**Background**
Installers of office and data-room cabling need a socket for 10 Gbit/s links: a Cat6A unshielded keystone jack with a dust shutter. Many ports stand unused for months and collect dust.

**Goals**
- Meet the Cat6A limits up to 500 MHz, and carry 1.5 A a contact, which covers four-pair power over Ethernet at 0.96 A a pair.
- Take IEC 60603-7 plugs 750 times, with at most 20 N to insert.
- Hold a latched plug against a 50 N pull and a 20 N push, with at most 1 mm of movement between them.
- The plug opens the shutter, which closes unaided. It need not seal against water.
- Snap into the panel from behind with at most 30 N, and release by finger.
- Take eight solid wires, 22 to 26 AWG, with the installer's 110 punch-down tool, all from one side. The finished wires are covered, but their colours stay visible.

**Constraints**
- Panel: 1.5 mm thick, opening 14.7 x 19.3 mm, visible face 14.5 x 16 mm.
- Plug: 11.68 x 6.6 mm, with contacts at 1.02 mm. Its latch shoulders lie 8.23 mm behind the nose and 5.89 mm behind the upper front edge of the body. Port: 11.9 x 6.8 mm, with latch slots of 6.3 and 4.06 mm.
- Cable: jacket 7 to 8 mm, leaving straight to the rear. The panel's tie bar takes hard pulls.
- Overall at most 35 mm long, 19 mm wide and 24 mm high.
- Indoors, 5 to 60 °C; plastics to UL 94 V-0.
- 1,000,000 a year, at a factory cost of at most 1.20 US dollars.
- The maker is a connector factory. Its press tools cut no slot narrower than 0.8 of the metal's thickness, and it allows one minute of handwork a jack.

---

**What the brief loads**

Three forces set the plastic: 50 N outward on the plug's latch, 20 N inward on its body, and the bend of the panel latch. The contacts need about 1 N each for a sound gold contact, yet eight of them and the shutter must stay under 20 N together. At 500 MHz, short paths and cancelled crosstalk decide the layout.

**Design decisions**

1. **The shutter becomes the port's floor.** A door sliding up needs 6.8 mm of port, 6.8 mm of travel and about 3.1 mm below for the plug's latch. That makes 16.7 mm before any wall, and the face is 16 mm high. A door hinged at the bottom folds inward instead. Open, its two ribs carry the plug at z = 4.2 mm, and the plug's latch runs in the channel between them.

2. **The cord's pull bypasses the pivots.** The latch catches on two steps in the channel, 2.4 mm behind the face. Each is 1.12 mm wide and 0.75 mm high after rounding, so 50 N gives 50 / (2 x 1.12 x 0.75) = 30 MPa at full overlap. A ledge on the shutter's back, 5 mm wide, drops into a window in the housing's floor. Its gap there is 0.05 mm against 0.1 mm of radial play in the pivots, so the ledge bears first, at 50 / (5 x 0.83) = 12 MPa.

3. **A light spring closes the door.** It is 0.2 mm stainless wire, wound 30° when shut and 120° when open. Its moment rises from about 0.2 to 0.9 N mm. The plug's lower edge pushes 2.3 mm above the pivot, so the door adds only about 0.4 N to insertion.

4. **The plug's nose stops on a wall.** Two cheeks on the contact carrier meet the plug's upper corners, on less than 4 mm² in all. The door's swing leaves no room for larger ones. So a wall 6.3 mm wide stands on the housing's floor 10.7 mm behind the face, with 0.3 mm to the door as it swings. It offers the nose 6.3 x 3.6 = 23 mm². A 20 N push at mid-face, 4.95 mm above the floor, gives 99 N mm. On 3.75 mm³ at the gusseted foot that is 26 MPa. A tilted nose that bears on the wall's upper edge, 6.75 mm up, makes it 36 MPa. A sole thickens the floor there from 1.05 to 1.85 mm.

5. **A board stands upright behind the port.** Bare metal paths would be cheaper, but they leave no place for the plates that cancel crosstalk between several pairs. A board lying flat over the port would need bent terminals to reach two rows 12.9 mm apart. Upright, it takes contacts from one side and terminals from the other, 9.3 mm behind the point where the plug touches, or 11 to 12 mm along the metal. It is FR4, 14 x 17.1 x 1.6 mm, with cancelling plates on its inner layers, which the program doesn't draw.

6. **The contacts stand in two rows of holes.** In one row at 1.02 mm, holes of 0.75 mm would leave 0.27 mm between them, too little for two copper rings of 0.15 mm and a gap. Alternate contacts therefore rise to rows 1.8 mm apart. The high ones rise early, which also keeps them away from the low ones and lowers their coupling. They are phosphor bronze 0.46 mm thick, 0.4 mm wide at the plug and 0.66 mm at the root. The estimate is 1.4 N each at about 500 MPa, still to be tested.

7. **The wires go into two rows of four.** Eight slots 3.1 mm apart in one row would span 21.7 mm, beyond the 19 mm allowed. Both rows face rearward, so the tool works from one side. Each slot holds a forked blade that cuts the insulation. The thinnest copper is 0.40 mm, so the fork's slot is 0.32 mm. The press-tool limit then allows metal up to 0.40 mm; the blade is 0.38 mm.

8. **The panel latch bends with its root.** The hook must dip 20.15 - 19.3 = 0.85 mm. With a rigid root, a latch 1.29 mm thick would strain by 1.5 x 1.29 x 0.85 / 7.3² = 3%, too much for flame-retardant ABS. Slots and windows beside the root let the wall under it give as well. The estimate falls to 1.6% and 12 N. A fixed lip hooks the lower edge of the opening, and a collar 16.5 mm wide bears on the panel's back.

9. **Two like caps cover the wires.** One cap over both rows would have to be threaded along the cable before wiring. Two go on afterwards and come from one mould. Clear polycarbonate shows the colours. An outer skirt cut through for the wires would leave their cut ends bare, so it has pockets 0.5 mm deep, open only toward the panel. Backs that stopped short of each other would leave at least 3.9 mm open beside the cable, so they meet there, and side walls reach forward to the rear housing. Between skirts and walls this leaves 14.2 x 6.2 = 88 mm² for eight wires, which fill 8 x 1.13 = 9 mm² at 1.2 mm each. The seats form an oval 6.8 mm high and 8.8 mm wide, and squeeze a jacket of 7 to 8 mm. At 8 mm it spreads to 6.8 + 1.2 x π / 2 = 8.7 mm.

10. **The price picks the plastics, and wear the gold.** The housings and shutter are ABS V0, because soldering is finished before they meet the board. Only the carrier, which is soldered with the contacts, is glass-filled PBT. The gold is hard and 1.27 µm thick where the plug touches, over nickel. A flash of 0.08 µm would cost less but wear through long before 750 insertions.

**Making a million a year**

- Front housing: injection moulded with four slides, and drafted 0.5°. The steel that reaches through the port to the backstop shuts off at 3°.
- Shutter: moulded, with two pins for the pivot pockets and ribs cored from behind.
- Rear housing: moulded along the towers, with two slides.
- Caps: moulded, with one slide for the catch window.
- Carrier: moulded round the eight contacts, without slides.
- Contacts and blades: progressive dies, then gold over nickel for the contacts and tin for the blades.
- Shutter spring: coiled short of its fitted angle and stress-relieved.
- Bought: the circuit board, with a controlled core thickness. The housings leave room for 1.6 ± 0.16 mm.

**Assembly, without screws or glue**

1. Mould the carrier round the contacts.
2. Put the tails through the board and solder them.
3. Press in the eight blades from the other side.
4. Put the spring on its arbor in the front housing.
5. Hold the shutter ajar, tilt it onto the long pivot and snap it over the short one.
6. Slide the board assembly in from behind.
7. Snap on the rear housing.
8. After wiring, push on the caps, one after the other.

**Check against the brief**

- Cat6A to 500 MHz: to be tested. The estimate passes by only about 0.1 dB and is itself good to about 2 dB. The board's plates must be trimmed on measured samples before the jack is sold as Cat6A.
- Current of 1.5 A a contact: to be tested. With power over Ethernet, at 0.48 A a contact and an allowance of 50 mΩ a path, the loss is 8 x 0.48² x 0.05 = 0.09 W. At 1.5 A it is 0.9 W, and how far that warms the ABS at 60 °C has to be worked out.
- 750 insertions: to be tested, on contacts with the 1.27 µm of hard gold; its added cost has to be worked out.
- Insertion, 20 N: to be tested. The estimate is 19 N at worst; if samples need more than 20 N, the contacts' 1.4 N must come down.
- Pull of 50 N and push of 20 N: to be tested. The highest stresses worked out are 36 MPa at the backstop's foot and, at full overlap, 30 MPa at the latch steps. The least overlap is still to be reckoned, and steps or gussets enlarged if the ABS can't bear it.
- Movement of 1 mm: to be tested. Play is estimated at 0.65 mm at most, and the backstop's bend adds to it.
- Shutter opens and closes: to be tested. It keeps out settling dust only, since small gaps remain at its heel, in the floor and beside the panel latch.
- Panel snap, 30 N, and finger release: to be tested. The latch works close to the limit of ABS; should it crack or stay bent, it needs a thinner root or a tougher plastic.
- Wires of 22 to 26 AWG, punched from one side: the layout meets this; the joints are to be tested.
- Wires covered, colours visible: met. The clear caps cover both rows and the wires' cut ends, and meet beside the cable with a seam of 0.2 to 0.4 mm. A 7 mm jacket, 7.1 mm wide when squeezed, leaves 1.7 mm of the seats' width open. How easily the caps close over an 8 mm jacket is to be tested.
- Panel and port sizes: met within 0.1 mm, with a nose drafted from 14.4 mm wide at the face to 14.6 mm at the collar, for the 14.7 mm opening, a face 16.0 mm high, and an 11.9 x 6.8 mm port when the shutter is open.
- Overall size: met, at 30.6 x 16.5 x 21.4 mm of the 35 x 19 x 24 mm allowed.
- Cable: the caps only steady it; the tie bar must take hard pulls.
- Indoor use, 5 to 60 °C: to be tested.
- UL 94 V-0: V-0 grades are chosen; their rating at the thinnest walls is to be tested.
- Press-tool limit: met, at 0.32 / 0.38 = 0.84, against at least 0.8.
- One minute of handwork: to be timed. Snaps and pressed pins serve it.
- Cost of 1.20 dollars: not costed. ABS, one cap mould and the lack of screws serve it; the thicker gold works against it.
- Known misuse: a six-way telephone plug overbends the two outer contacts. This stays open: their stress must be worked out, and if they would take a set, they must be reshaped or the port must block such plugs.

design.py (build123d, millimetres) builds the pieces and their assembly, and ends with product, the parts list, where each made piece names the folder of its shop programs. Its other words: bodies: what moves as one, the first standing still; joins: how the copies of a body hold; joints: a tree, each at 0 in the pose drawn; flexible: thin and springy; stops: copies that meet at the end of a range; springs: their two ends; order: each copy with the way it comes from, and how far; show: about six seconds of the product at work; stands: false if it is held, hung or bolted down; mounted: what a wall, door or bench holds; part_of: the larger machine; in_place: wound, tied or threaded where it sits; limbs: a latch, tab or flap that bends as part of its piece; yearly: how many are made in a year; spec: the ratings, loads, sizes and flows of such a product; turn: leaves its place by turning; tools: tool points with their payload.

FILE: design.py
"""Cat6A unshielded keystone jack with a sprung dust shutter and 180 degree punch-down terminals."""
from math import cos, radians, sin, tan

from build123d import *


# Pieces along the plug's axis are built about the middle of the face's lower edge, with y running back.
WALL, DRAFT, SHUT_OFF = 1, 0.5, 3
SLOPE = tan(radians(DRAFT))
GAP, PLAY = 0.05, 0.2  # at seams; between mouldings that move
EDGE_R, CORNER_R, ROOT_R = 0.2, 0.4, 0.6

# Keystone mount: face 14.5 x 16, for an opening of 14.7 x 19.3 in a panel of 1.5
NOSE_W, NOSE_H, NOSE_L = 14.5, 16, 10
BODY_W, BODY_H, POST_Y, SEAM_Y = 16.5, 19.6, 14, 16.7
LATCH_W, LATCH_Z, LATCH_TIP_Y, LATCH_TIP_T, LATCH_ROOT_Y, LATCH_BEND = 12.8, 18.4, 5.5, 0.45, 15.3, 7.5
OPENING_H = 19.3
HOOK_Y, HOOK_Z, HOOK_H, HOOK_LAND = 8, OPENING_H + GAP, 0.8, 0.3
NECK_W, NECK_Y, NECK_END_Y, VENT_Y, VENT_Z = 10.6, 12.5, 15.5, 13, 17.7
LABEL_W, LABEL_Z, LABEL_H, LABEL_DEEP, LABEL_TAPER = 12.4, 12.2, 2.7, 0.25, 10
FOOT, FOOT_Y, FOOT_TIP_T = 1.2, 13.8, 0.25
LIP_W, LIP_Y = 10, 5.5  # fixed lip under the nose

# RJ45 port, with the shutter open: 11.9 x 6.8, latch slots 6.3 and 4.06, catch 2.4 behind the face, stops for a plug's body and nose
PORT_W, PORT_H, PORT_TOP = 11.9, 6.8, 11
CHANNEL_W, TAB_SLOT_W, CATCH_Y, BODY_ROOM, NOSE_ROOM = 6.3, 4.06, 2.4, 6.05, 8.3
BACKSTOP_Y, BACKSTOP_Z, BACKSTOP_T, BACKSTOP_RELIEF, SOLE_T = CATCH_Y + NOSE_ROOM, 7.8, 1.2, 0.3, 0.8
CHEEK_X, CHEEK_H, CHEEK_L = -5.3, 2.8, 3
FACE_T, CEILING, FLOOR_T, FLOOR_Y = 1.4, 14.6, 1.1, 5
SILL_Y, SILL_T, SILL_L = 3.9, 0.45, 0.4  # closes the floor behind the shutter's heel
SHELF_W, SHELF_Z, SHELF_L = 1, 13, 2.8  # for the carrier's noses
TOOTH_W, TOOTH_TIP_W, TOOTH_Y, TOOTH_LEAD = 0.48, 0.24, 2.3, 0.3  # comb for the contacts' tips

# Shutter, as it stands shut
HINGE_Y, HINGE_Z, SWING = 1.9, 1.9, 90
BOSS_D, POCKET_D, BOSS_IN, BOSS_CHAMFER = 1.6, 1.8, 0.7, 0.2
ARBOR_D, ARBOR_X, WEB_X = 1.9, 5, 4.6
DOOR_W, DOOR_FOOT, DOOR_TOP = PORT_W - 2 * PLAY, 0.4, 10.6
RIB_Y = HINGE_Y + HINGE_Z - (PORT_TOP - PORT_H)  # open, the ribs are the port's floor
BACK_Y = HINGE_Y + HINGE_Z - FLOOR_T  # open, the back lies on the housing's floor
RIB_Z, RIB_R, TOE_Y, TOE_R, NOTCH_X, NOTCH_Z = 3.9, 0.8, 0.05, 0.9, 4.2, 9.2
HEEL_Y, KNEE_Y, KNEE_Z, RAMP_Z = 2.6, 2.15, 4.2, 5.5
HEEL_R = HINGE_Z - PLAY / 2  # the heel swings inside the nose's outline, clear of a faceplate's window
STEP_Y, STEP_Z, SEAT_Y = 1.2, 1.8, 2.15
STOP_W, STOP_H = 1.1, 0.6
LEDGE_W, LEDGE_Z, LEDGE_L, LEDGE_H = 5, 9, 1.2, 0.9  # takes the cord's pull off the pivots

# Torsion spring; one leg rises onto the edge of the housing's floor
WIRE_D, COIL_R, COIL_PITCH, COIL_X = 0.2, 1.2, 0.21, 5.8
FLOOR_LEG, LEG_RISE, DOOR_LEG, SPRING_PRELOAD = 4.5, 9.5, 5, 30
COIL_TURNS = 4.25 + LEG_RISE / 360
COIL = Plane((COIL_X, HINGE_Y, FOOT + HINGE_Z), x_dir=(0, sin(radians(LEG_RISE)), -cos(radians(LEG_RISE))), z_dir=(-1, 0, 0))
FLANGE_Y = HINGE_Y - COIL_R - WIRE_D / 2  # the shutter's leg lies behind the right rib

# Spring contacts at the RJ45 pitch, 1.4 N each on a plug. They spring from the rear, so that the board lies only 12 of spring from
# the plug's blades; odd ways rise early to a high row of holes and even ways late to a low one, against crosstalk
WAYS, PITCH = 8, 1.02
STRIP_T, BEND_R, CONTACT_W, WAIST_W = 0.46, 1.4, 0.4, 0.66  # the edges that enter the plug's slots are coined round
TOUCH_Y, TOUCH_Z, BEAM_ANGLE, RISER_ANGLE = 7.4, 9.55, 15, 80  # the round corner of a plug's blade lifts the beam here by 0.6
TIP_Y, LEAD_Y, LEAD_ANGLE, WAIST_TAPER, TAIL_OUT = 1.65, 6.3, 22, 0.4, 0.6
HIGH, LOW = (11.7, 13.6, 13.2), (13.4, 11.8, 9)  # y of the knee, z of the tail, y where the waist begins
CONTACT_XS = [(n - (WAYS - 1) / 2) * PITCH for n in range(WAYS)]
CONTACT_HOLES = [(x, (HIGH, LOW)[n % 2][1]) for n, x in enumerate(CONTACT_XS)]

# Carrier, moulded round the contacts' roots
BAR_Y, BAR_Z, STAND_OFF = 15.3, 10.8, 0.2
RAIL_X, RAIL_TIP_Y, RAIL_NOSE_Y, RAIL_Y = 4.7, 1.7, 4.7, 6.5
PLUG_STOP_Y, PLUG_STOP_Z, PLUG_STOP_L = CATCH_Y + BODY_ROOM, 9.3, 1.5

# Circuit board
BOARD_W, BOARD_H, BOARD_T, BOARD_Z, BOARD_R = 14, 17.1, 1.6, 1.15, 0.5
BOARD_NOTCH_W, BOARD_NOTCH_DEEP = 5, 0.8
CONTACT_HOLE, BLADE_HOLE = 0.75, 1
BOARD_BACK = SEAM_Y + BOARD_T

# Rear housing, with towers for a 110 punch-down tool
BASE_Y, TOWER_Y, TOWER_T, MID_Z, ROW_OFFSET = 20.2, 28.7, 4.4, 9.8, 6.45
ROW_ZS = [MID_Z + ROW_OFFSET, MID_Z - ROW_OFFSET]
SLOT_XS, SLOT_W, SLOT_Y, THROAT_W, MOUTH_W, MOUTH_L = [-5.75, -2.65, 2.65, 5.75], 1, 23.6, 1.7, 2.1, 1
RELIEF_W, RELIEF_DEEP = 2, 0.6
RELIEF_Z = ROW_OFFSET + TOWER_T / 2 - RELIEF_DEEP
TRAY_X, TONGUE_Z, TONGUE_H, TONGUE_TAPER = 7.15, 9, 10.6, 0.35
PIP_W, PIP_Y, PIP_L, PIP_H, PIP_LAND, PIP_LEAN = 1.6, 24.1, 1.4, 0.5, 0.4, 0.1
PINCH_W, PINCH_T, PINCH_Y = 0.7, 2, 27.4  # grips insulation of 0.8 to 1.2
BARB_H, BARB_W, BARB_Y, BARB_LAND, BARB_LEAN = 0.4, 4.4, 14.9, 0.2, 0.1
BARB_WINDOW_H, GROOVE_Z, GROOVE_H, GROOVE_Y = 6.4, 4.5, 10.5, 21
WELL_W, WELL_T, WELL_Y, WELL_LEAD, CORE_W = 2.8, 0.6, 26.4, 0.3, 1
TAIL_ROOM_W, TAIL_ROOM_Z, TAIL_ROOM_H = 9.4, 10.8, 3.8

# IDC blade for solid wire of 22 to 26 AWG, with a press-fit eye
BLADE_W, BLADE_L, BLADE_T = 2.6, 7.8, 0.38
FORK_W, FORK_L, FORK_MOUTH, FORK_LEAD = 0.32, 2.9, 1.2, 1
PIN_W, PIN_L, PIN_TIP_W, EYE_W, EYE_L = 0.9, 1.95, 0.5, 0.32, 1.4
BULGE_W, BULGE_L = 1.15, 0.6  # the eye's legs stand out so far, and close as they are pressed into the hole
BLADE_HOLES = [(x, z) for z in ROW_ZS for x in SLOT_XS]

# Wire cap, one on each row
CAP_W, CAP_Y, CROWN = 16.3, TOWER_Y + GAP, 0.8
SKIRT_T = 1.15
OUTER_SKIRT_Y, INNER_SKIRT_Y, OUTER_SCALLOP_Y, INNER_SCALLOP_Y = 23.1, 24.7, 24.7, 25.3
SCALLOP_W, SCALLOP_END_W, SCALLOP_R = 2.2, 1.4, 0.6
STUB_ROOM = 0.5  # depth of the pockets over the wires' cut ends
SEAT_W, SEAT_D, CABLE_ROOM_W, STUFFER_W, STUFFER_T = 8.8, 6.8, 4, 1.1, 1.1  # for a jacket of 7 to 8


def across(y):
    """The plane at depth y, seen from the front."""
    return Plane.XZ.offset(-y)


def outline(corners):
    """Sketches a polygon; a third number rounds the corner."""
    face = Face(Wire.make_polygon([corner[:2] for corner in corners]))
    for u, v, r in (corner for corner in corners if len(corner) == 3):
        face = face.fillet_2d(r, [face.vertices().sort_by_distance((u, v, 0))[0]])
    add(face if face.normal_at().Z > 0 else -face)


def both_sides(half):
    """Completes corners that are symmetric about their second axis."""
    return half + [(-u, *rest) for u, *rest in reversed(half)]


def pad(width, z0, z1, y0, y1, x=0, taper=0, mode=Mode.ADD):
    """Extrudes a rectangle from y0 to y1, narrowing by the taper."""
    with BuildSketch(across(y0), mode=Mode.PRIVATE) as sketch:
        with Locations((x, (z0 + z1) / 2)):
            Rectangle(width, abs(z1 - z0))
    extrude(sketch.sketch, abs(y1 - y0), dir=(0, y1 - y0, 0), taper=taper, mode=mode)


def rib(corners, x0, x1, mode=Mode.ADD):
    """Extrudes a side outline of (y, z) corners from x0 to x1."""
    with BuildSketch(Plane.YZ.offset(x0), mode=Mode.PRIVATE) as sketch:
        outline(corners)
    extrude(sketch.sketch, abs(x1 - x0), dir=(x1 - x0, 0, 0), mode=mode)


def on_hinge(d, x0, x1, mode=Mode.ADD):
    """Extrudes a circle about the shutter's axis from x0 to x1."""
    with BuildSketch(Plane.YZ.offset(x0), mode=Mode.PRIVATE) as sketch:
        with Locations((HINGE_Y, HINGE_Z)):
            Circle(d / 2)
    extrude(sketch.sketch, abs(x1 - x0), dir=(x1 - x0, 0, 0), mode=mode)


def nose_top(y):
    return NOSE_H + (y - NOSE_L / 2) * SLOPE


def ceiling(y):
    return CEILING + (y - FACE_T) * SLOPE


def tongue(gap):
    """Side outline of the rear housing's tongue, or with a gap that of its recess."""
    tip, root = TONGUE_H / 2 + gap, TONGUE_H / 2 + TONGUE_TAPER + gap
    return [(POST_Y - gap, TONGUE_Z - tip), (SEAM_Y, TONGUE_Z - root), (SEAM_Y, TONGUE_Z + root), (POST_Y - gap, TONGUE_Z + tip)]


def latch_slots():
    """The slots that free the latch's neck and run down into the chamber."""
    inner, outer = NECK_W / 2, LATCH_W / 2 + PLAY
    with BuildPart() as slots:
        for y, z in ((NECK_Y, LATCH_Z - WALL), (VENT_Y, CEILING - PLAY)):
            with BuildSketch(Plane.XY.offset(BODY_H)):
                outline([(inner, y), (outer, y), (outer, NECK_END_Y), (inner, NECK_END_Y, ROOT_R)])
                mirror(about=Plane.YZ)
            extrude(amount=z - BODY_H, taper=DRAFT)
    return slots.part


def vents():
    """The windows from the foot of those slots to the board; they leave the latch's root free to give."""
    width = (LATCH_W - NECK_W) / 2 + PLAY
    with BuildPart() as windows:
        for side in (-1, 1):
            pad(width, CEILING, VENT_Z, POST_Y, SEAM_Y, x=side * (NECK_W + width) / 2, taper=-DRAFT)
    return windows.part


def floor_openings():
    """The openings in the front housing's floor"""
    ledge_y, top = HINGE_Y - HINGE_Z + LEDGE_Z, FLOOR_T + GAP
    with BuildPart() as openings:
        with BuildSketch():  # lets the wall spread as the shutter snaps in
            outline([(-PORT_W / 2, CHEEK_L), (CHEEK_X, CHEEK_L), (CHEEK_X, HOOK_Y, ROOT_R / 2), (-PORT_W / 2, HOOK_Y, ROOT_R / 2)])
        extrude(amount=top)
        pad(LEDGE_W + 2 * PLAY, 0, top, ledge_y - GAP, ledge_y + LEDGE_L + 2 * PLAY)  # for the shutter's ledge
        pad(2 * (TRAY_X + GAP), 0, WALL + GAP, FOOT_Y - GAP, SEAM_Y)  # for the rear housing's foot
    return openings.part


def barb_catches():
    """The windows in the front housing that the tongues' barbs catch in, with room for a thick board"""
    half = BARB_W / 2 + PLAY
    with BuildPart() as catches:
        for side in (-1, 1):
            pad((BODY_W - PORT_W) / 2, TONGUE_Z - half, TONGUE_Z + half, POST_Y - GAP, BARB_Y + PLAY, x=side * (BODY_W + PORT_W) / 4)
    return catches.part


def backstop():
    """The wall that stops the plug's nose, its two gussets, and the sole that stiffens the floor under them"""
    back, end = BACKSTOP_Y + BACKSTOP_RELIEF + BACKSTOP_T, FOOT_Y - GAP
    with BuildPart() as wall:
        pad(CHANNEL_W, 0, BACKSTOP_Z, BACKSTOP_Y, end, taper=DRAFT)
        pad(CHANNEL_W - 2 * BACKSTOP_T, 0, BACKSTOP_Z, back, end, taper=-DRAFT, mode=Mode.SUBTRACT)
        rib([(back, BACKSTOP_Z), (end, BACKSTOP_Z / 2), (end, BACKSTOP_Z)], -CHANNEL_W / 2, CHANNEL_W / 2, Mode.SUBTRACT)
        rib([(BACKSTOP_Y, GAP), (BACKSTOP_Y, -SOLE_T, CORNER_R), (end, -SOLE_T, CORNER_R), (end, GAP)], -TRAY_X, TRAY_X)
    return wall.part


def backstop_way():
    """The room before the backstop: its floor is drafted toward the face, and its end relieved for the shutter's tip"""
    foot_y, foot_z = BACKSTOP_Y + BACKSTOP_RELIEF, FLOOR_T - GAP
    face = [(foot_y, foot_z, BACKSTOP_RELIEF), (foot_y, FLOOR_T + WALL), (BACKSTOP_Y, PORT_TOP - PORT_H), (BACKSTOP_Y, PORT_TOP)]
    with BuildPart() as way:
        pad(CHANNEL_W, 0, BACKSTOP_Z, foot_y, HINGE_Y, taper=-SHUT_OFF)
        rib([(0, foot_z - foot_y * SLOPE), *face, (0, PORT_TOP)], -PORT_W / 2, PORT_W / 2, Mode.INTERSECT)
    return way.part


def make_front_housing():
    lean = NOSE_L / 2 * SLOPE
    with BuildPart() as housing:
        # Nose with its label recess, collar and posts
        rib([(0, 0), (SEAM_Y, 0), (SEAM_Y, BODY_H), (POST_Y + EDGE_R, BODY_H, ROOT_R), (POST_Y, nose_top(POST_Y), CORNER_R), (0, nose_top(0))],
            -BODY_W / 2, BODY_W / 2)
        with BuildSketch():
            outline(both_sides([(NOSE_W / 2 - lean, 0), (NOSE_W / 2 + lean, NOSE_L), (BODY_W / 2, NOSE_L, CORNER_R), (BODY_W / 2, SEAM_Y)]))
        extrude(amount=BODY_H, mode=Mode.INTERSECT)
        nose = housing.edges().filter_by(lambda edge: edge.center().Y < NOSE_L - GAP)
        fillet(nose - nose.filter_by(Axis.X).group_by(Axis.Z)[0], EDGE_R)
        with BuildSketch(across(0)):
            with Locations((0, LABEL_Z + LABEL_H / 2)):
                RectangleRounded(LABEL_W, LABEL_H, EDGE_R)
        extrude(amount=-LABEL_DEEP, taper=LABEL_TAPER, mode=Mode.SUBTRACT)

        # Latch, tapered toward its hook, and the gap under it, the roof over the board, and the fixed lip
        hook = [(HOOK_Y, HOOK_Z), (HOOK_Y, HOOK_Z + HOOK_H), (HOOK_Y - HOOK_LAND, HOOK_Z + HOOK_H, ROOT_R), (LATCH_TIP_Y, LATCH_Z + LATCH_TIP_T)]
        rib([(LATCH_TIP_Y, LATCH_Z - PLAY), (SEAM_Y, LATCH_Z - PLAY), (SEAM_Y, BODY_H), (LATCH_ROOT_Y, BODY_H), *hook], -LATCH_W / 2, LATCH_W / 2)
        root = [(LATCH_ROOT_Y, nose_top(LATCH_ROOT_Y), WALL), (LATCH_ROOT_Y, LATCH_Z - (LATCH_ROOT_Y - LATCH_TIP_Y) * SLOPE, ROOT_R)]
        rib([(0, nose_top(0)), *root, (0, LATCH_Z + LATCH_TIP_Y * SLOPE)], -LATCH_W / 2, LATCH_W / 2, Mode.SUBTRACT)
        pad(2 * (TRAY_X - GAP), LATCH_Z, BODY_H, SEAM_Y, BOARD_BACK - GAP)
        rib([(LIP_Y, 0), (HOOK_Y - HOOK_LAND, -FOOT), (HOOK_Y, -FOOT), (HOOK_Y, 0)], -LIP_W / 2, LIP_W / 2)

        # Chamber, port, room for the upper blades' tails, and recesses for the tongues
        pad(PORT_W, FLOOR_T + (FLOOR_Y - FACE_T) * SLOPE, CEILING, FACE_T, SEAM_Y, taper=-DRAFT, mode=Mode.SUBTRACT)
        pad(PORT_W, 0, PORT_TOP, 0, FACE_T, mode=Mode.SUBTRACT)
        pad(PORT_W, CEILING, LATCH_Z, SEAM_Y, LATCH_ROOT_Y + WALL, mode=Mode.SUBTRACT)
        for side in (-1, 1):
            rib(tongue(GAP), side * (TRAY_X - GAP), side * BODY_W / 2, Mode.SUBTRACT)
        add([latch_slots(), vents(), floor_openings(), barb_catches()], mode=Mode.SUBTRACT)

        # Backstop at the end of the port
        add(backstop())
        add(backstop_way(), mode=Mode.SUBTRACT)

        # Comb that lines the contacts' tips up with the plug, and shelves for the carrier
        with BuildSketch(Plane.XY.offset(PORT_TOP)):
            with GridLocations(PITCH, 0, WAYS + 1, 1):
                outline(both_sides([(TOOTH_W / 2, FACE_T), (TOOTH_W / 2, TOOTH_Y - TOOTH_LEAD), (TOOTH_TIP_W / 2, TOOTH_Y)]))
        extrude(amount=CEILING + GAP - PORT_TOP)
        for side in (-1, 1):
            pad(SHELF_W + GAP, SHELF_Z - WALL, SHELF_Z, FACE_T, FACE_T + SHELF_L, x=side * (PORT_W - SHELF_W + GAP) / 2)

        # Room for the shutter's heel, the cheek, and the pivot bosses; the long one steps up to the spring's arbor, which is flat below
        sill = [(SILL_Y, 0), (SILL_Y, SILL_T), (SILL_Y + SILL_L, SILL_T), (FLOOR_Y, FLOOR_T)]
        rib([(0, 0), *sill, (FLOOR_Y, HINGE_Z), (0, HINGE_Z)], CHEEK_X, PORT_W / 2, Mode.SUBTRACT)
        rib([(0, 0), (CHEEK_L, 0), (CHEEK_L, CHEEK_H), (0, CHEEK_H)], -PORT_W / 2 - GAP, CHEEK_X)
        on_hinge(ARBOR_D, PORT_W / 2 + GAP, ARBOR_X)
        pad(WALL, 0, FLOOR_T - GAP, 0, SILL_Y, x=(PORT_W - WALL) / 2, mode=Mode.SUBTRACT)
        for root, tip in ((CHEEK_X, CHEEK_X + PLAY + BOSS_IN), (ARBOR_X, WEB_X - BOSS_IN)):
            on_hinge(BOSS_D, root, tip)
            chamfer(housing.edges().filter_by(GeomType.CIRCLE).filter_by_position(Axis.X, tip - GAP, tip + GAP), BOSS_CHAMFER)
    return housing.part

def make_shutter():
    plate_y, catch_z, ramp_y = BACK_Y - WALL, CATCH_Y - HINGE_Y + HINGE_Z, HINGE_Y + POCKET_D / 2 + GAP
    back = [(BACK_Y, DOOR_TOP), (BACK_Y, FLOOR_Y - GAP), (KNEE_Y + WALL, KNEE_Z), (HEEL_Y + WALL, DOOR_FOOT)]
    with BuildPart() as shutter:
        # Plate, whose channel deepens toward the hinge for the plug's tab, and the ledge on its back
        rib([(HEEL_Y, DOOR_FOOT), (KNEE_Y, KNEE_Z), (plate_y, RAMP_Z), (plate_y, DOOR_TOP), *back], -CHANNEL_W / 2, CHANNEL_W / 2)
        pad(LEDGE_W, LEDGE_Z, LEDGE_Z + LEDGE_L, BACK_Y, BACK_Y + LEDGE_H)

        for side, hub_z in ((-1, RIB_Z), (1, 0)):
            # Rib, notched at the top and cored from behind; on the right the core runs down to house the spring
            front = [(TOE_Y, DOOR_FOOT, TOE_R), (TOE_Y - GAP, CHEEK_H), (RIB_Y, RIB_Z), (RIB_Y, DOOR_TOP, RIB_R)]
            rib(front + back, side * CHANNEL_W / 2, side * DOOR_W / 2)
            notch = [(RIB_Y, NOTCH_Z), (plate_y, NOTCH_Z + RIB_R), (plate_y, DOOR_TOP), (RIB_Y, DOOR_TOP)]
            rib(notch, side * CHANNEL_W / 2, side * NOTCH_X, Mode.SUBTRACT)
            pad(DOOR_W / 2 - WEB_X, hub_z, DOOR_TOP - WALL, FLANGE_Y, FLOOR_Y, x=side * (DOOR_W / 2 + WEB_X) / 2, mode=Mode.SUBTRACT)

            # Catch for a shoulder of the plug's latch, and the stop behind the face
            catch = [(plate_y, DOOR_FOOT), (STEP_Y, STEP_Z), (STEP_Y, catch_z, EDGE_R), (SEAT_Y, catch_z), (plate_y, RAMP_Z)]
            rib([*catch, (BACK_Y, RAMP_Z), (BACK_Y, DOOR_FOOT)], side * TAB_SLOT_W / 2, side * CHANNEL_W / 2)
            pad(STOP_W, DOOR_TOP, PORT_TOP + STOP_H, FACE_T, FACE_T + WALL, x=side * (DOOR_W - STOP_W) / 2)

        # The heel is rounded about the hinge
        with BuildSketch(Plane.YZ):
            outline([(HINGE_Y, 0), (FLOOR_Y, 0), (FLOOR_Y, HINGE_Z), (HINGE_Y, HINGE_Z)])
            with Locations((HINGE_Y, HINGE_Z)):
                Circle(HEEL_R, mode=Mode.SUBTRACT)
        extrude(amount=DOOR_W / 2, both=True, mode=Mode.SUBTRACT)

        # Blends down the ribs' outer edges
        fronts = shutter.edges().filter_by(Axis.Z).filter_by_position(Axis.Y, RIB_Y - GAP, RIB_Y + GAP).sort_by(Axis.X)
        fillet([fronts[0], fronts[-1]], EDGE_R)

        # Room for the cheek, and the pivot pockets with the ramps that lead the bosses in
        room = [(RIB_Y, 0), (FLOOR_Y, 0), (FLOOR_Y, RIB_Z), (FLANGE_Y, RIB_Z), (FLANGE_Y, CHEEK_H + PLAY), (RIB_Y, CHEEK_H + PLAY)]
        rib(room, -DOOR_W / 2, CHEEK_X + PLAY, Mode.SUBTRACT)
        for x, way in ((CHEEK_X + PLAY, 1), (WEB_X, -1)):
            on_hinge(POCKET_D, x, x + way * (BOSS_IN + PLAY), Mode.SUBTRACT)
            with BuildSketch():
                outline([(x, ramp_y), (x + way * WALL, ramp_y + WALL), (x, ramp_y + WALL)])
            extrude(amount=RIB_Z, mode=Mode.SUBTRACT)
    return shutter.part


def make_shutter_spring():
    """Wound about z; the floor's leg comes in along +y, and both legs are tangent to the coil."""
    with BuildPart() as spring:
        with BuildLine() as path:
            coil = Helix(COIL_PITCH, COIL_PITCH * COIL_TURNS, COIL_R)
            leg = Line(coil @ 0 - Vector(0, FLOOR_LEG), coil @ 0)
            PolarLine(coil @ 1, DOOR_LEG, 180 + LEG_RISE)
        with BuildSketch(Plane(leg @ 0, z_dir=leg % 0)):
            Circle(WIRE_D / 2)
        sweep(path=path.wire(), is_frenet=True)
    return spring.part


def contact_line(row):
    """Corners (y, z) of a contact's middle line, from tail to tip."""
    knee_y, tail_z, _ = row
    beam, lead, riser = (tan(radians(angle)) for angle in (BEAM_ANGLE, LEAD_ANGLE, RISER_ANGLE))
    knee_z, lead_z = (TOUCH_Z + STRIP_T / 2 / cos(radians(BEAM_ANGLE)) + (TOUCH_Y - y) * beam for y in (knee_y, LEAD_Y))
    return [(BOARD_BACK + TAIL_OUT, tail_z), (knee_y + (tail_z - knee_z) / riser, tail_z), (knee_y, knee_z),
            (LEAD_Y, lead_z), (TIP_Y, lead_z + (LEAD_Y - TIP_Y) * lead)]


def contact_edge(row):
    """A contact's edge as (x, y): narrow in the board and in the plug's slots, and wide where it is bent most."""
    *_, waist_y = row
    return [(CONTACT_W / 2, BOARD_BACK + TAIL_OUT), (CONTACT_W / 2, SEAM_Y), (WAIST_W / 2, SEAM_Y - WAIST_TAPER),
            (WAIST_W / 2, waist_y + WAIST_TAPER), (CONTACT_W / 2, waist_y), (CONTACT_W / 2, FACE_T)]


def make_high_contact(row=HIGH):
    corners = contact_line(row)
    with BuildPart() as contact:
        with BuildLine(Plane.YZ) as path:
            FilletPolyline(corners, radius=BEND_R + STRIP_T / 2)
        with BuildSketch(Plane((0, *corners[0]), x_dir=(1, 0, 0), z_dir=(0, -1, 0))):
            Rectangle(PITCH, STRIP_T)
        sweep(path=path.wire())
        with BuildSketch():
            outline(both_sides(contact_edge(row)))
        extrude(amount=CEILING, mode=Mode.INTERSECT)
    return contact.part


def make_low_contact():
    return make_high_contact(LOW)


def lead_frame():
    """The eight contacts as they lie in the carrier's mould."""
    contacts = make_high_contact(), make_low_contact()
    return [Location((x, 0, 0)) * contacts[n % 2] for n, x in enumerate(CONTACT_XS)]


def make_carrier():
    with BuildPart() as carrier:
        # Bar round the contacts, clear of the board's lands
        rib([(BAR_Y, BAR_Z), (SEAM_Y - STAND_OFF, BAR_Z), (SEAM_Y - STAND_OFF, ceiling(BAR_Y)), (BAR_Y, ceiling(BAR_Y))], -RAIL_X, RAIL_X)
        add(lead_frame(), mode=Mode.SUBTRACT)

        # Rails lie under the ceiling with their noses on the shelves; they guide the plug, and stop it with a cheek
        nose = [(RAIL_TIP_Y, ceiling(RAIL_TIP_Y), CORNER_R), (RAIL_TIP_Y, SHELF_Z + GAP, CORNER_R), (RAIL_NOSE_Y, SHELF_Z + GAP), (RAIL_Y, PORT_TOP)]
        cheek = [(PLUG_STOP_Y, PORT_TOP), (PLUG_STOP_Y, PLUG_STOP_Z), (PLUG_STOP_Y + PLUG_STOP_L, PLUG_STOP_Z), (BAR_Y, BAR_Z)]
        for side in (-1, 1):
            rib([*nose, *cheek, (SEAM_Y, BAR_Z), (SEAM_Y, ceiling(BAR_Y)), (BAR_Y, ceiling(BAR_Y))], side * RAIL_X, side * (PORT_W / 2 - GAP))
    return carrier.part


def make_board():
    """Its underside, on z = 0, faces the towers. The side notches pass the tongues' barbs."""
    with BuildPart() as board:
        with BuildSketch():
            with Locations((0, BOARD_Z + BOARD_H / 2)):
                RectangleRounded(BOARD_W, BOARD_H, BOARD_R)
            with Locations((-BOARD_W / 2, TONGUE_Z), (BOARD_W / 2, TONGUE_Z)):
                RectangleRounded(2 * BOARD_NOTCH_DEEP, BOARD_NOTCH_W, BOARD_R, mode=Mode.SUBTRACT)
            for holes, d in ((CONTACT_HOLES, CONTACT_HOLE), (BLADE_HOLES, BLADE_HOLE)):
                with Locations(holes):
                    Circle(d / 2, mode=Mode.SUBTRACT)
        extrude(amount=BOARD_T)
    return board.part


def blade_corners():
    """The fork and its pin, from the shoulder that stands on the board."""
    r, edge = BLADE_T / 2, BLADE_W / 2
    bulge = [(BULGE_W / 2, -(EYE_L + side * BULGE_L) / 2) for side in (1, -1)]
    pin = [(PIN_TIP_W / 2, -PIN_L, r), *bulge, (PIN_W / 2, 0), (edge, 0, r)]
    prong = [(edge, BLADE_L, CORNER_R), (FORK_MOUTH / 2, BLADE_L, r), (FORK_W / 2, BLADE_L - FORK_LEAD), (FORK_W / 2, BLADE_L - FORK_L, 0.45 * FORK_W)]
    return both_sides(pin + prong)


def make_idc_blade():
    with BuildPart() as blade:
        with BuildSketch():
            outline(blade_corners())
            with Locations((0, -EYE_L / 2)):
                SlotOverall(EYE_L, EYE_W, rotation=90, mode=Mode.SUBTRACT)
        extrude(amount=BLADE_T / 2, both=True)
    return blade.part


def wells():
    """Open toward the board: the wells that back the blades, the middle towers' cores, and grooves that let the tongues bend"""
    with BuildPart() as cores:
        for x, z in BLADE_HOLES:
            pad(WELL_W, z - WELL_T / 2, z + WELL_T / 2, BOARD_BACK, WELL_Y, x=x, taper=DRAFT)
            funnel = [(BOARD_BACK, z - WELL_T / 2 - WELL_LEAD), (BOARD_BACK + WELL_T + 2 * WELL_LEAD, z), (BOARD_BACK, z + WELL_T / 2 + WELL_LEAD)]
            rib(funnel, x - WELL_W / 2, x + WELL_W / 2)
        for z in ROW_ZS:
            pad(CORE_W, z - CORE_W / 2, z + CORE_W / 2, BOARD_BACK, WELL_Y, taper=DRAFT)
        for side in (-1, 1):
            pad(WALL, GROOVE_Z, GROOVE_Z + GROOVE_H, BOARD_BACK, GROOVE_Y, x=side * (TRAY_X - WALL / 2), taper=DRAFT)
    return cores.part


def barb_windows():
    """The windows behind the barbs"""
    with BuildPart() as windows:
        for side in (-1, 1):
            pad(WALL, TONGUE_Z - BARB_WINDOW_H / 2, TONGUE_Z + BARB_WINDOW_H / 2, BARB_Y - BARB_LEAN, BASE_Y, x=side * (TRAY_X + GAP - WALL / 2), taper=-DRAFT)
    return windows.part


def make_rear_housing():
    with BuildPart() as housing:
        # Base, tower rows, the foot that reaches under the front housing, and the side tongues
        pad(BODY_W, -FOOT, BODY_H, SEAM_Y, BASE_Y, taper=DRAFT)
        for z in ROW_ZS:
            pad(BODY_W, z - TOWER_T / 2, z + TOWER_T / 2, SEAM_Y, TOWER_Y, taper=DRAFT)
        rib([(FOOT_Y, -GAP), (FOOT_Y, -FOOT_TIP_T), (SEAM_Y, -FOOT), (SEAM_Y, -GAP)], -BODY_W / 2, BODY_W / 2)
        pad(2 * TRAY_X, -GAP, WALL, SEAM_Y, FOOT_Y)
        rib(tongue(0), -BODY_W / 2, BODY_W / 2)

        # Tray for the board, room for the contacts' tails, and the wells
        pad(2 * TRAY_X, WALL, BODY_H + WALL, BOARD_BACK, FOOT_Y, taper=-DRAFT, mode=Mode.SUBTRACT)
        pad(TAIL_ROOM_W, TAIL_ROOM_Z, TAIL_ROOM_Z + TAIL_ROOM_H, BOARD_BACK, BASE_Y - WALL, mode=Mode.SUBTRACT)
        add([wells(), barb_windows()], mode=Mode.SUBTRACT)

        # Wire slots with flared mouths; on both sides of the blade they narrow to pinch the insulation
        slot = [(SLOT_W / 2, SLOT_Y, CORNER_R), (THROAT_W / 2, TOWER_Y - MOUTH_L), (MOUTH_W / 2, TOWER_Y)]
        pinch = [(PINCH_W / 2, SLOT_Y, EDGE_R), (PINCH_W / 2 + (PINCH_Y - SLOT_Y) * SLOPE, PINCH_Y), (MOUTH_W / 2, TOWER_Y)]
        for z in ROW_ZS:
            for side in (-1, 1):
                for half, start in ((pinch, 0), (slot, PINCH_T / 2)):
                    with BuildSketch(Plane.XY.offset(z + side * start)):
                        with Locations([(x, 0) for x in SLOT_XS]):
                            outline(both_sides(half))
                    extrude(amount=side * TOWER_T / 2, mode=Mode.SUBTRACT)

        tip_y = BARB_Y - BARB_LEAN / 2
        barb = [(TRAY_X + GAP, POST_Y), (TRAY_X - BARB_H, tip_y - BARB_LAND), (TRAY_X - BARB_H, tip_y), (TRAY_X + GAP, tip_y + BARB_LEAN)]
        pip = [(PIP_Y, 0), (PIP_Y + PIP_LEAN, PIP_H), (PIP_Y + PIP_LEAN + PIP_LAND, PIP_H), (PIP_Y + PIP_L, 0)]
        row_face = ROW_OFFSET + TOWER_T / 2 - (PIP_Y + PIP_L - SEAM_Y) * SLOPE
        for side in (-1, 1):
            # Barb on a tongue; its back is steep enough to lock
            with BuildSketch(Plane.XY.offset(TONGUE_Z)):
                outline([(side * x, y) for x, y in barb])
            extrude(amount=BARB_W / 2, both=True)

            # On a row's outer face: reliefs below the slots, and the pip that holds the cap
            for x in SLOT_XS:
                pad(RELIEF_W, MID_Z + side * RELIEF_Z, MID_Z + side * (RELIEF_Z + RELIEF_DEEP), BASE_Y, SLOT_Y + CORNER_R, x=x, mode=Mode.SUBTRACT)
            rib([(y, MID_Z + side * (row_face + h)) for y, h in pip], -PIP_W / 2, PIP_W / 2)
    return housing.part


def make_wire_cap():
    """The upper row's cap, built about the cable's axis."""
    inside = TOWER_T / 2 - (CAP_Y - SEAM_Y) * SLOPE + PLAY / 2
    outside, back = inside + SKIRT_T, CAP_Y + WALL
    with BuildPart() as cap:
        # Back, crowned over the row
        with BuildSketch(Plane.YZ):
            with BuildLine():
                ThreePointArc((back, ROW_OFFSET - outside), (back + CROWN, ROW_OFFSET), (back, ROW_OFFSET + outside))
                Polyline((back, ROW_OFFSET - outside), (back, PLAY / 2), (CAP_Y, PLAY / 2), (CAP_Y, ROW_OFFSET + outside), (back, ROW_OFFSET + outside))
            make_face()
        extrude(amount=CAP_W / 2, both=True)

        # Skirts: the inner one is scalloped where the wires pass, and the outer one has blind pockets for their cut ends
        for side, rim, scallop, deep in ((1, OUTER_SKIRT_Y, OUTER_SCALLOP_Y, inside + STUB_ROOM), (-1, INNER_SKIRT_Y, INNER_SCALLOP_Y, outside)):
            pad(CAP_W, ROW_OFFSET + side * inside, ROW_OFFSET + side * outside, CAP_Y, rim, taper=DRAFT)
            with BuildSketch(Plane.XY.offset(ROW_OFFSET)):
                with Locations([(x, 0) for x in SLOT_XS]):
                    outline(both_sides([(SCALLOP_W / 2, rim), (SCALLOP_END_W / 2, scallop, SCALLOP_R)]))
            extrude(amount=side * deep, mode=Mode.SUBTRACT)

        # Side walls close the room between the rows, down to the rear housing's base
        for side in (-1, 1):
            pad(WALL, PLAY / 2, ROW_OFFSET - TOWER_T / 2 - PLAY, CAP_Y, BASE_Y + PLAY, x=side * ((CAP_W - WALL) / 2 - GAP), taper=DRAFT)

        # Stuffers hold the wires down in the forks; the outer skirt springs over the pip and has its window
        for x in SLOT_XS:
            pad(STUFFER_W, ROW_OFFSET - inside - PLAY, ROW_OFFSET - inside + STUFFER_T, CAP_Y, INNER_SKIRT_Y, x=x, taper=DRAFT)
        pad(PIP_W + 2 * PLAY, ROW_OFFSET, ROW_OFFSET + outside, PIP_Y, PIP_Y + PIP_L + PLAY, mode=Mode.SUBTRACT)

        # The seats of both caps squeeze the jacket to an oval; it passes a gap in the inner skirt
        with BuildSketch(across(CAP_Y)):
            SlotOverall(SEAT_W, SEAT_D)
        extrude(amount=-WALL - CROWN, mode=Mode.SUBTRACT)
        pad(CABLE_ROOM_W, 0, ROW_OFFSET, CAP_Y, INNER_SKIRT_Y, taper=-DRAFT, mode=Mode.SUBTRACT)
    return cap.part


if __name__ == "__main__":
    jack = Location((0, 0, FOOT))
    high, low, blade, cap = make_high_contact(), make_low_contact(), make_idc_blade(), make_wire_cap()
    assembly = Compound(children=[
        jack * make_front_housing(),  # Front housing-1
        jack * make_shutter(),  # Shutter-1
        Location(COIL) * make_shutter_spring(),  # Shutter spring-1
        jack * make_carrier(),  # Carrier-1
        *[jack * Location((x, 0, 0)) * high for x in CONTACT_XS[::2]],  # High contact
        *[jack * Location((x, 0, 0)) * low for x in CONTACT_XS[1::2]],  # Low contact
        jack * Location(across(BOARD_BACK)) * make_board(),  # Board-1
        *[jack * Location((x, BOARD_BACK, z)) * blade for x, z in BLADE_HOLES],  # IDC blade
        jack * make_rear_housing(),  # Rear housing-1
        *[jack * Location((0, 0, MID_Z), (0, turn, 0)) * cap for turn in (0, 180)],  # Wire cap
    ])

HINGE = {"at": [0, HINGE_Y, FOOT + HINGE_Z], "axis": [-1, 0, 0]}
CONTACTS = [f"{row} contact-{n + 1}" for n in range(WAYS // 2) for row in ("High", "Low")]
CAPS = ["Wire cap-1", "Wire cap-2"]
IDCS = [f"IDC blade-{n + 1}" for n in range(WAYS)]

product = {
    "name": "Cat6A unshielded keystone jack with shutter",
    "yearly": 1000000,
    "pieces": {
        "Front housing": {"folder": "front_housing", "material": "ABS V0", "finish": "white plastic"},
        "Shutter": {"folder": "shutter", "material": "ABS V0", "finish": "white plastic"},
        # The spring is stress-relieved after coiling, and contacts and blades are of spring-temper C5210
        # The contacts' gold is hard, and 1.27 microns thick where the plug touches, over nickel
        "Shutter spring": {"folder": "shutter_spring", "material": "stainless spring steel 301", "finish": "stainless steel", "flexible": True},
        "Carrier": {"folder": "carrier", "material": "PBT-GF30 V0", "finish": "white plastic"},
        "High contact": {"folder": "high_contact", "material": "phosphor bronze", "finish": "gold", "flexible": True},
        "Low contact": {"folder": "low_contact", "material": "phosphor bronze", "finish": "gold", "flexible": True},
        "Board": {"folder": "board", "material": "FR4", "finish": "green plastic"},
        "IDC blade": {"folder": "idc_blade", "material": "phosphor bronze", "finish": "tin"},
        "Rear housing": {"folder": "rear_housing", "material": "ABS V0", "finish": "white plastic"},
        "Wire cap": {"folder": "wire_cap", "material": "PC V0", "finish": "clear"},
    },
    "bodies": {"jack": ["Front housing-1"], "shutter": ["Shutter-1"]},
    "joins": [
        *[["Carrier-1", copy, "overmould"] for copy in CONTACTS],
        *[[copy, "Board-1", "solder"] for copy in CONTACTS],
        *[[copy, "Board-1", "press"] for copy in IDCS],
        ["Shutter-1", "Front housing-1", "snap"],  # snapped onto its pivots, where it stays free to turn
        ["Rear housing-1", "Front housing-1", "snap"],
        *[[copy, "Rear housing-1", "snap"] for copy in CAPS],
    ],
    "joints": [{"name": "shutter", "type": "hinge", "on": "jack", "moves": "shutter", **HINGE, "range": [0, SWING]}],
    "stops": [{"joint": "shutter", "at": angle, "between": ["Shutter-1", "Front housing-1"]} for angle in (0, SWING)],
    "limbs": [{"name": "latch", "of": "Front housing-1", "at": [0, LATCH_ROOT_Y, (LATCH_Z + BODY_H) / 2], "axis": [1, 0, 0], "range": [0, LATCH_BEND],
               "box": [[-LATCH_W / 2 - GAP, LATCH_TIP_Y - GAP, LATCH_Z - PLAY], [LATCH_W / 2 + GAP, LATCH_ROOT_Y, HOOK_Z + HOOK_H + GAP]]}],
    "springs": [{"copy": "Shutter spring-1", "from": ["jack", list(COIL.from_local_coords((COIL_R, -FLOOR_LEG, 0)))],
                 "to": ["shutter", [COIL_X - COIL_PITCH * COIL_TURNS, HINGE_Y - COIL_R, FOOT + HINGE_Z + DOOR_LEG]]}],
    "order": [
        {"group": "insert", "steps": [
            {"put": CONTACTS},
            {"put": ["Carrier-1"], "in_place": "poured"},  # injected round the contacts
            {"put": ["Board-1"], "from": [0, 1, 0], "travel": 6},
            {"put": IDCS, "from": [0, 1, 0], "travel": 6},
        ]},
        {"put": ["Front housing-1"]},
        {"put": ["Shutter spring-1"], "path": [[-3, 0, 0], [0, -10, 0]]},
        # Held ajar, the shutter is tilted onto the long boss, then snapped over the short one
        {"put": ["Shutter-1"], "turn": {**HINGE, "angle": 30}, "from": [0, -1, 0], "travel": 12},
        {"put": ["@insert"], "from": [0, 1, 0], "travel": 20},
        {"put": ["Rear housing-1"], "from": [0, 1, 0], "travel": 16},
        *[{"put": [copy], "from": [0, 1, 0], "travel": 10} for copy in CAPS],
    ],
    "show": [
        {"move": {"latch": LATCH_BEND}, "seconds": 0.8},
        {"move": {"latch": 0}, "seconds": 0.4},
        {"move": {"shutter": SWING}, "seconds": 2},
        {"move": {"shutter": SWING}, "seconds": 1.8},
        {"move": {"shutter": 0}, "seconds": 1},
    ],
    "stands": False, "mounted": ["Front housing-1"], "part_of": "patch panel",

    "spec": {
        "grams": 6,
        # The port's floor, latch slots and catch are those of the open shutter
        "mates": [["Front housing-1", "keystone jack"], ["Front housing-1", "RJ45 jack"]],
        # The jack is rocked off its fixed lip before it is drawn back, and wiring a new one takes a punch-down tool
        "swap": {"pull": [0, 1, 0], "grip": "Rear housing-1", "release": "latch", "tools": False},
        "amps": {copy: 1.5 for copy in (*CONTACTS[:2], IDCS[0])},  # all eight ways alike
        "loads": [
            # A pull on the cord, which the shutter's ledge passes on; a push on the plug, which both cheeks share
            {"on": "Front housing-1", "newtons": 50, "way": [0, -1, 0], "at": [0, HINGE_Y - HINGE_Z + LEDGE_Z, FOOT + FLOOR_T - LEDGE_H / 2]},
            {"on": "Carrier-1", "newtons": 20, "way": [0, 1, 0], "at": [(RAIL_X + PORT_W / 2) / 2, PLUG_STOP_Y, FOOT + (PLUG_STOP_Z + PORT_TOP) / 2]},
            # The same push on a plug whose nose reaches the backstop
            {"on": "Front housing-1", "newtons": 20, "way": [0, 1, 0], "at": [0, BACKSTOP_Y, FOOT + PORT_TOP - PORT_H]},
        ],
    },
}
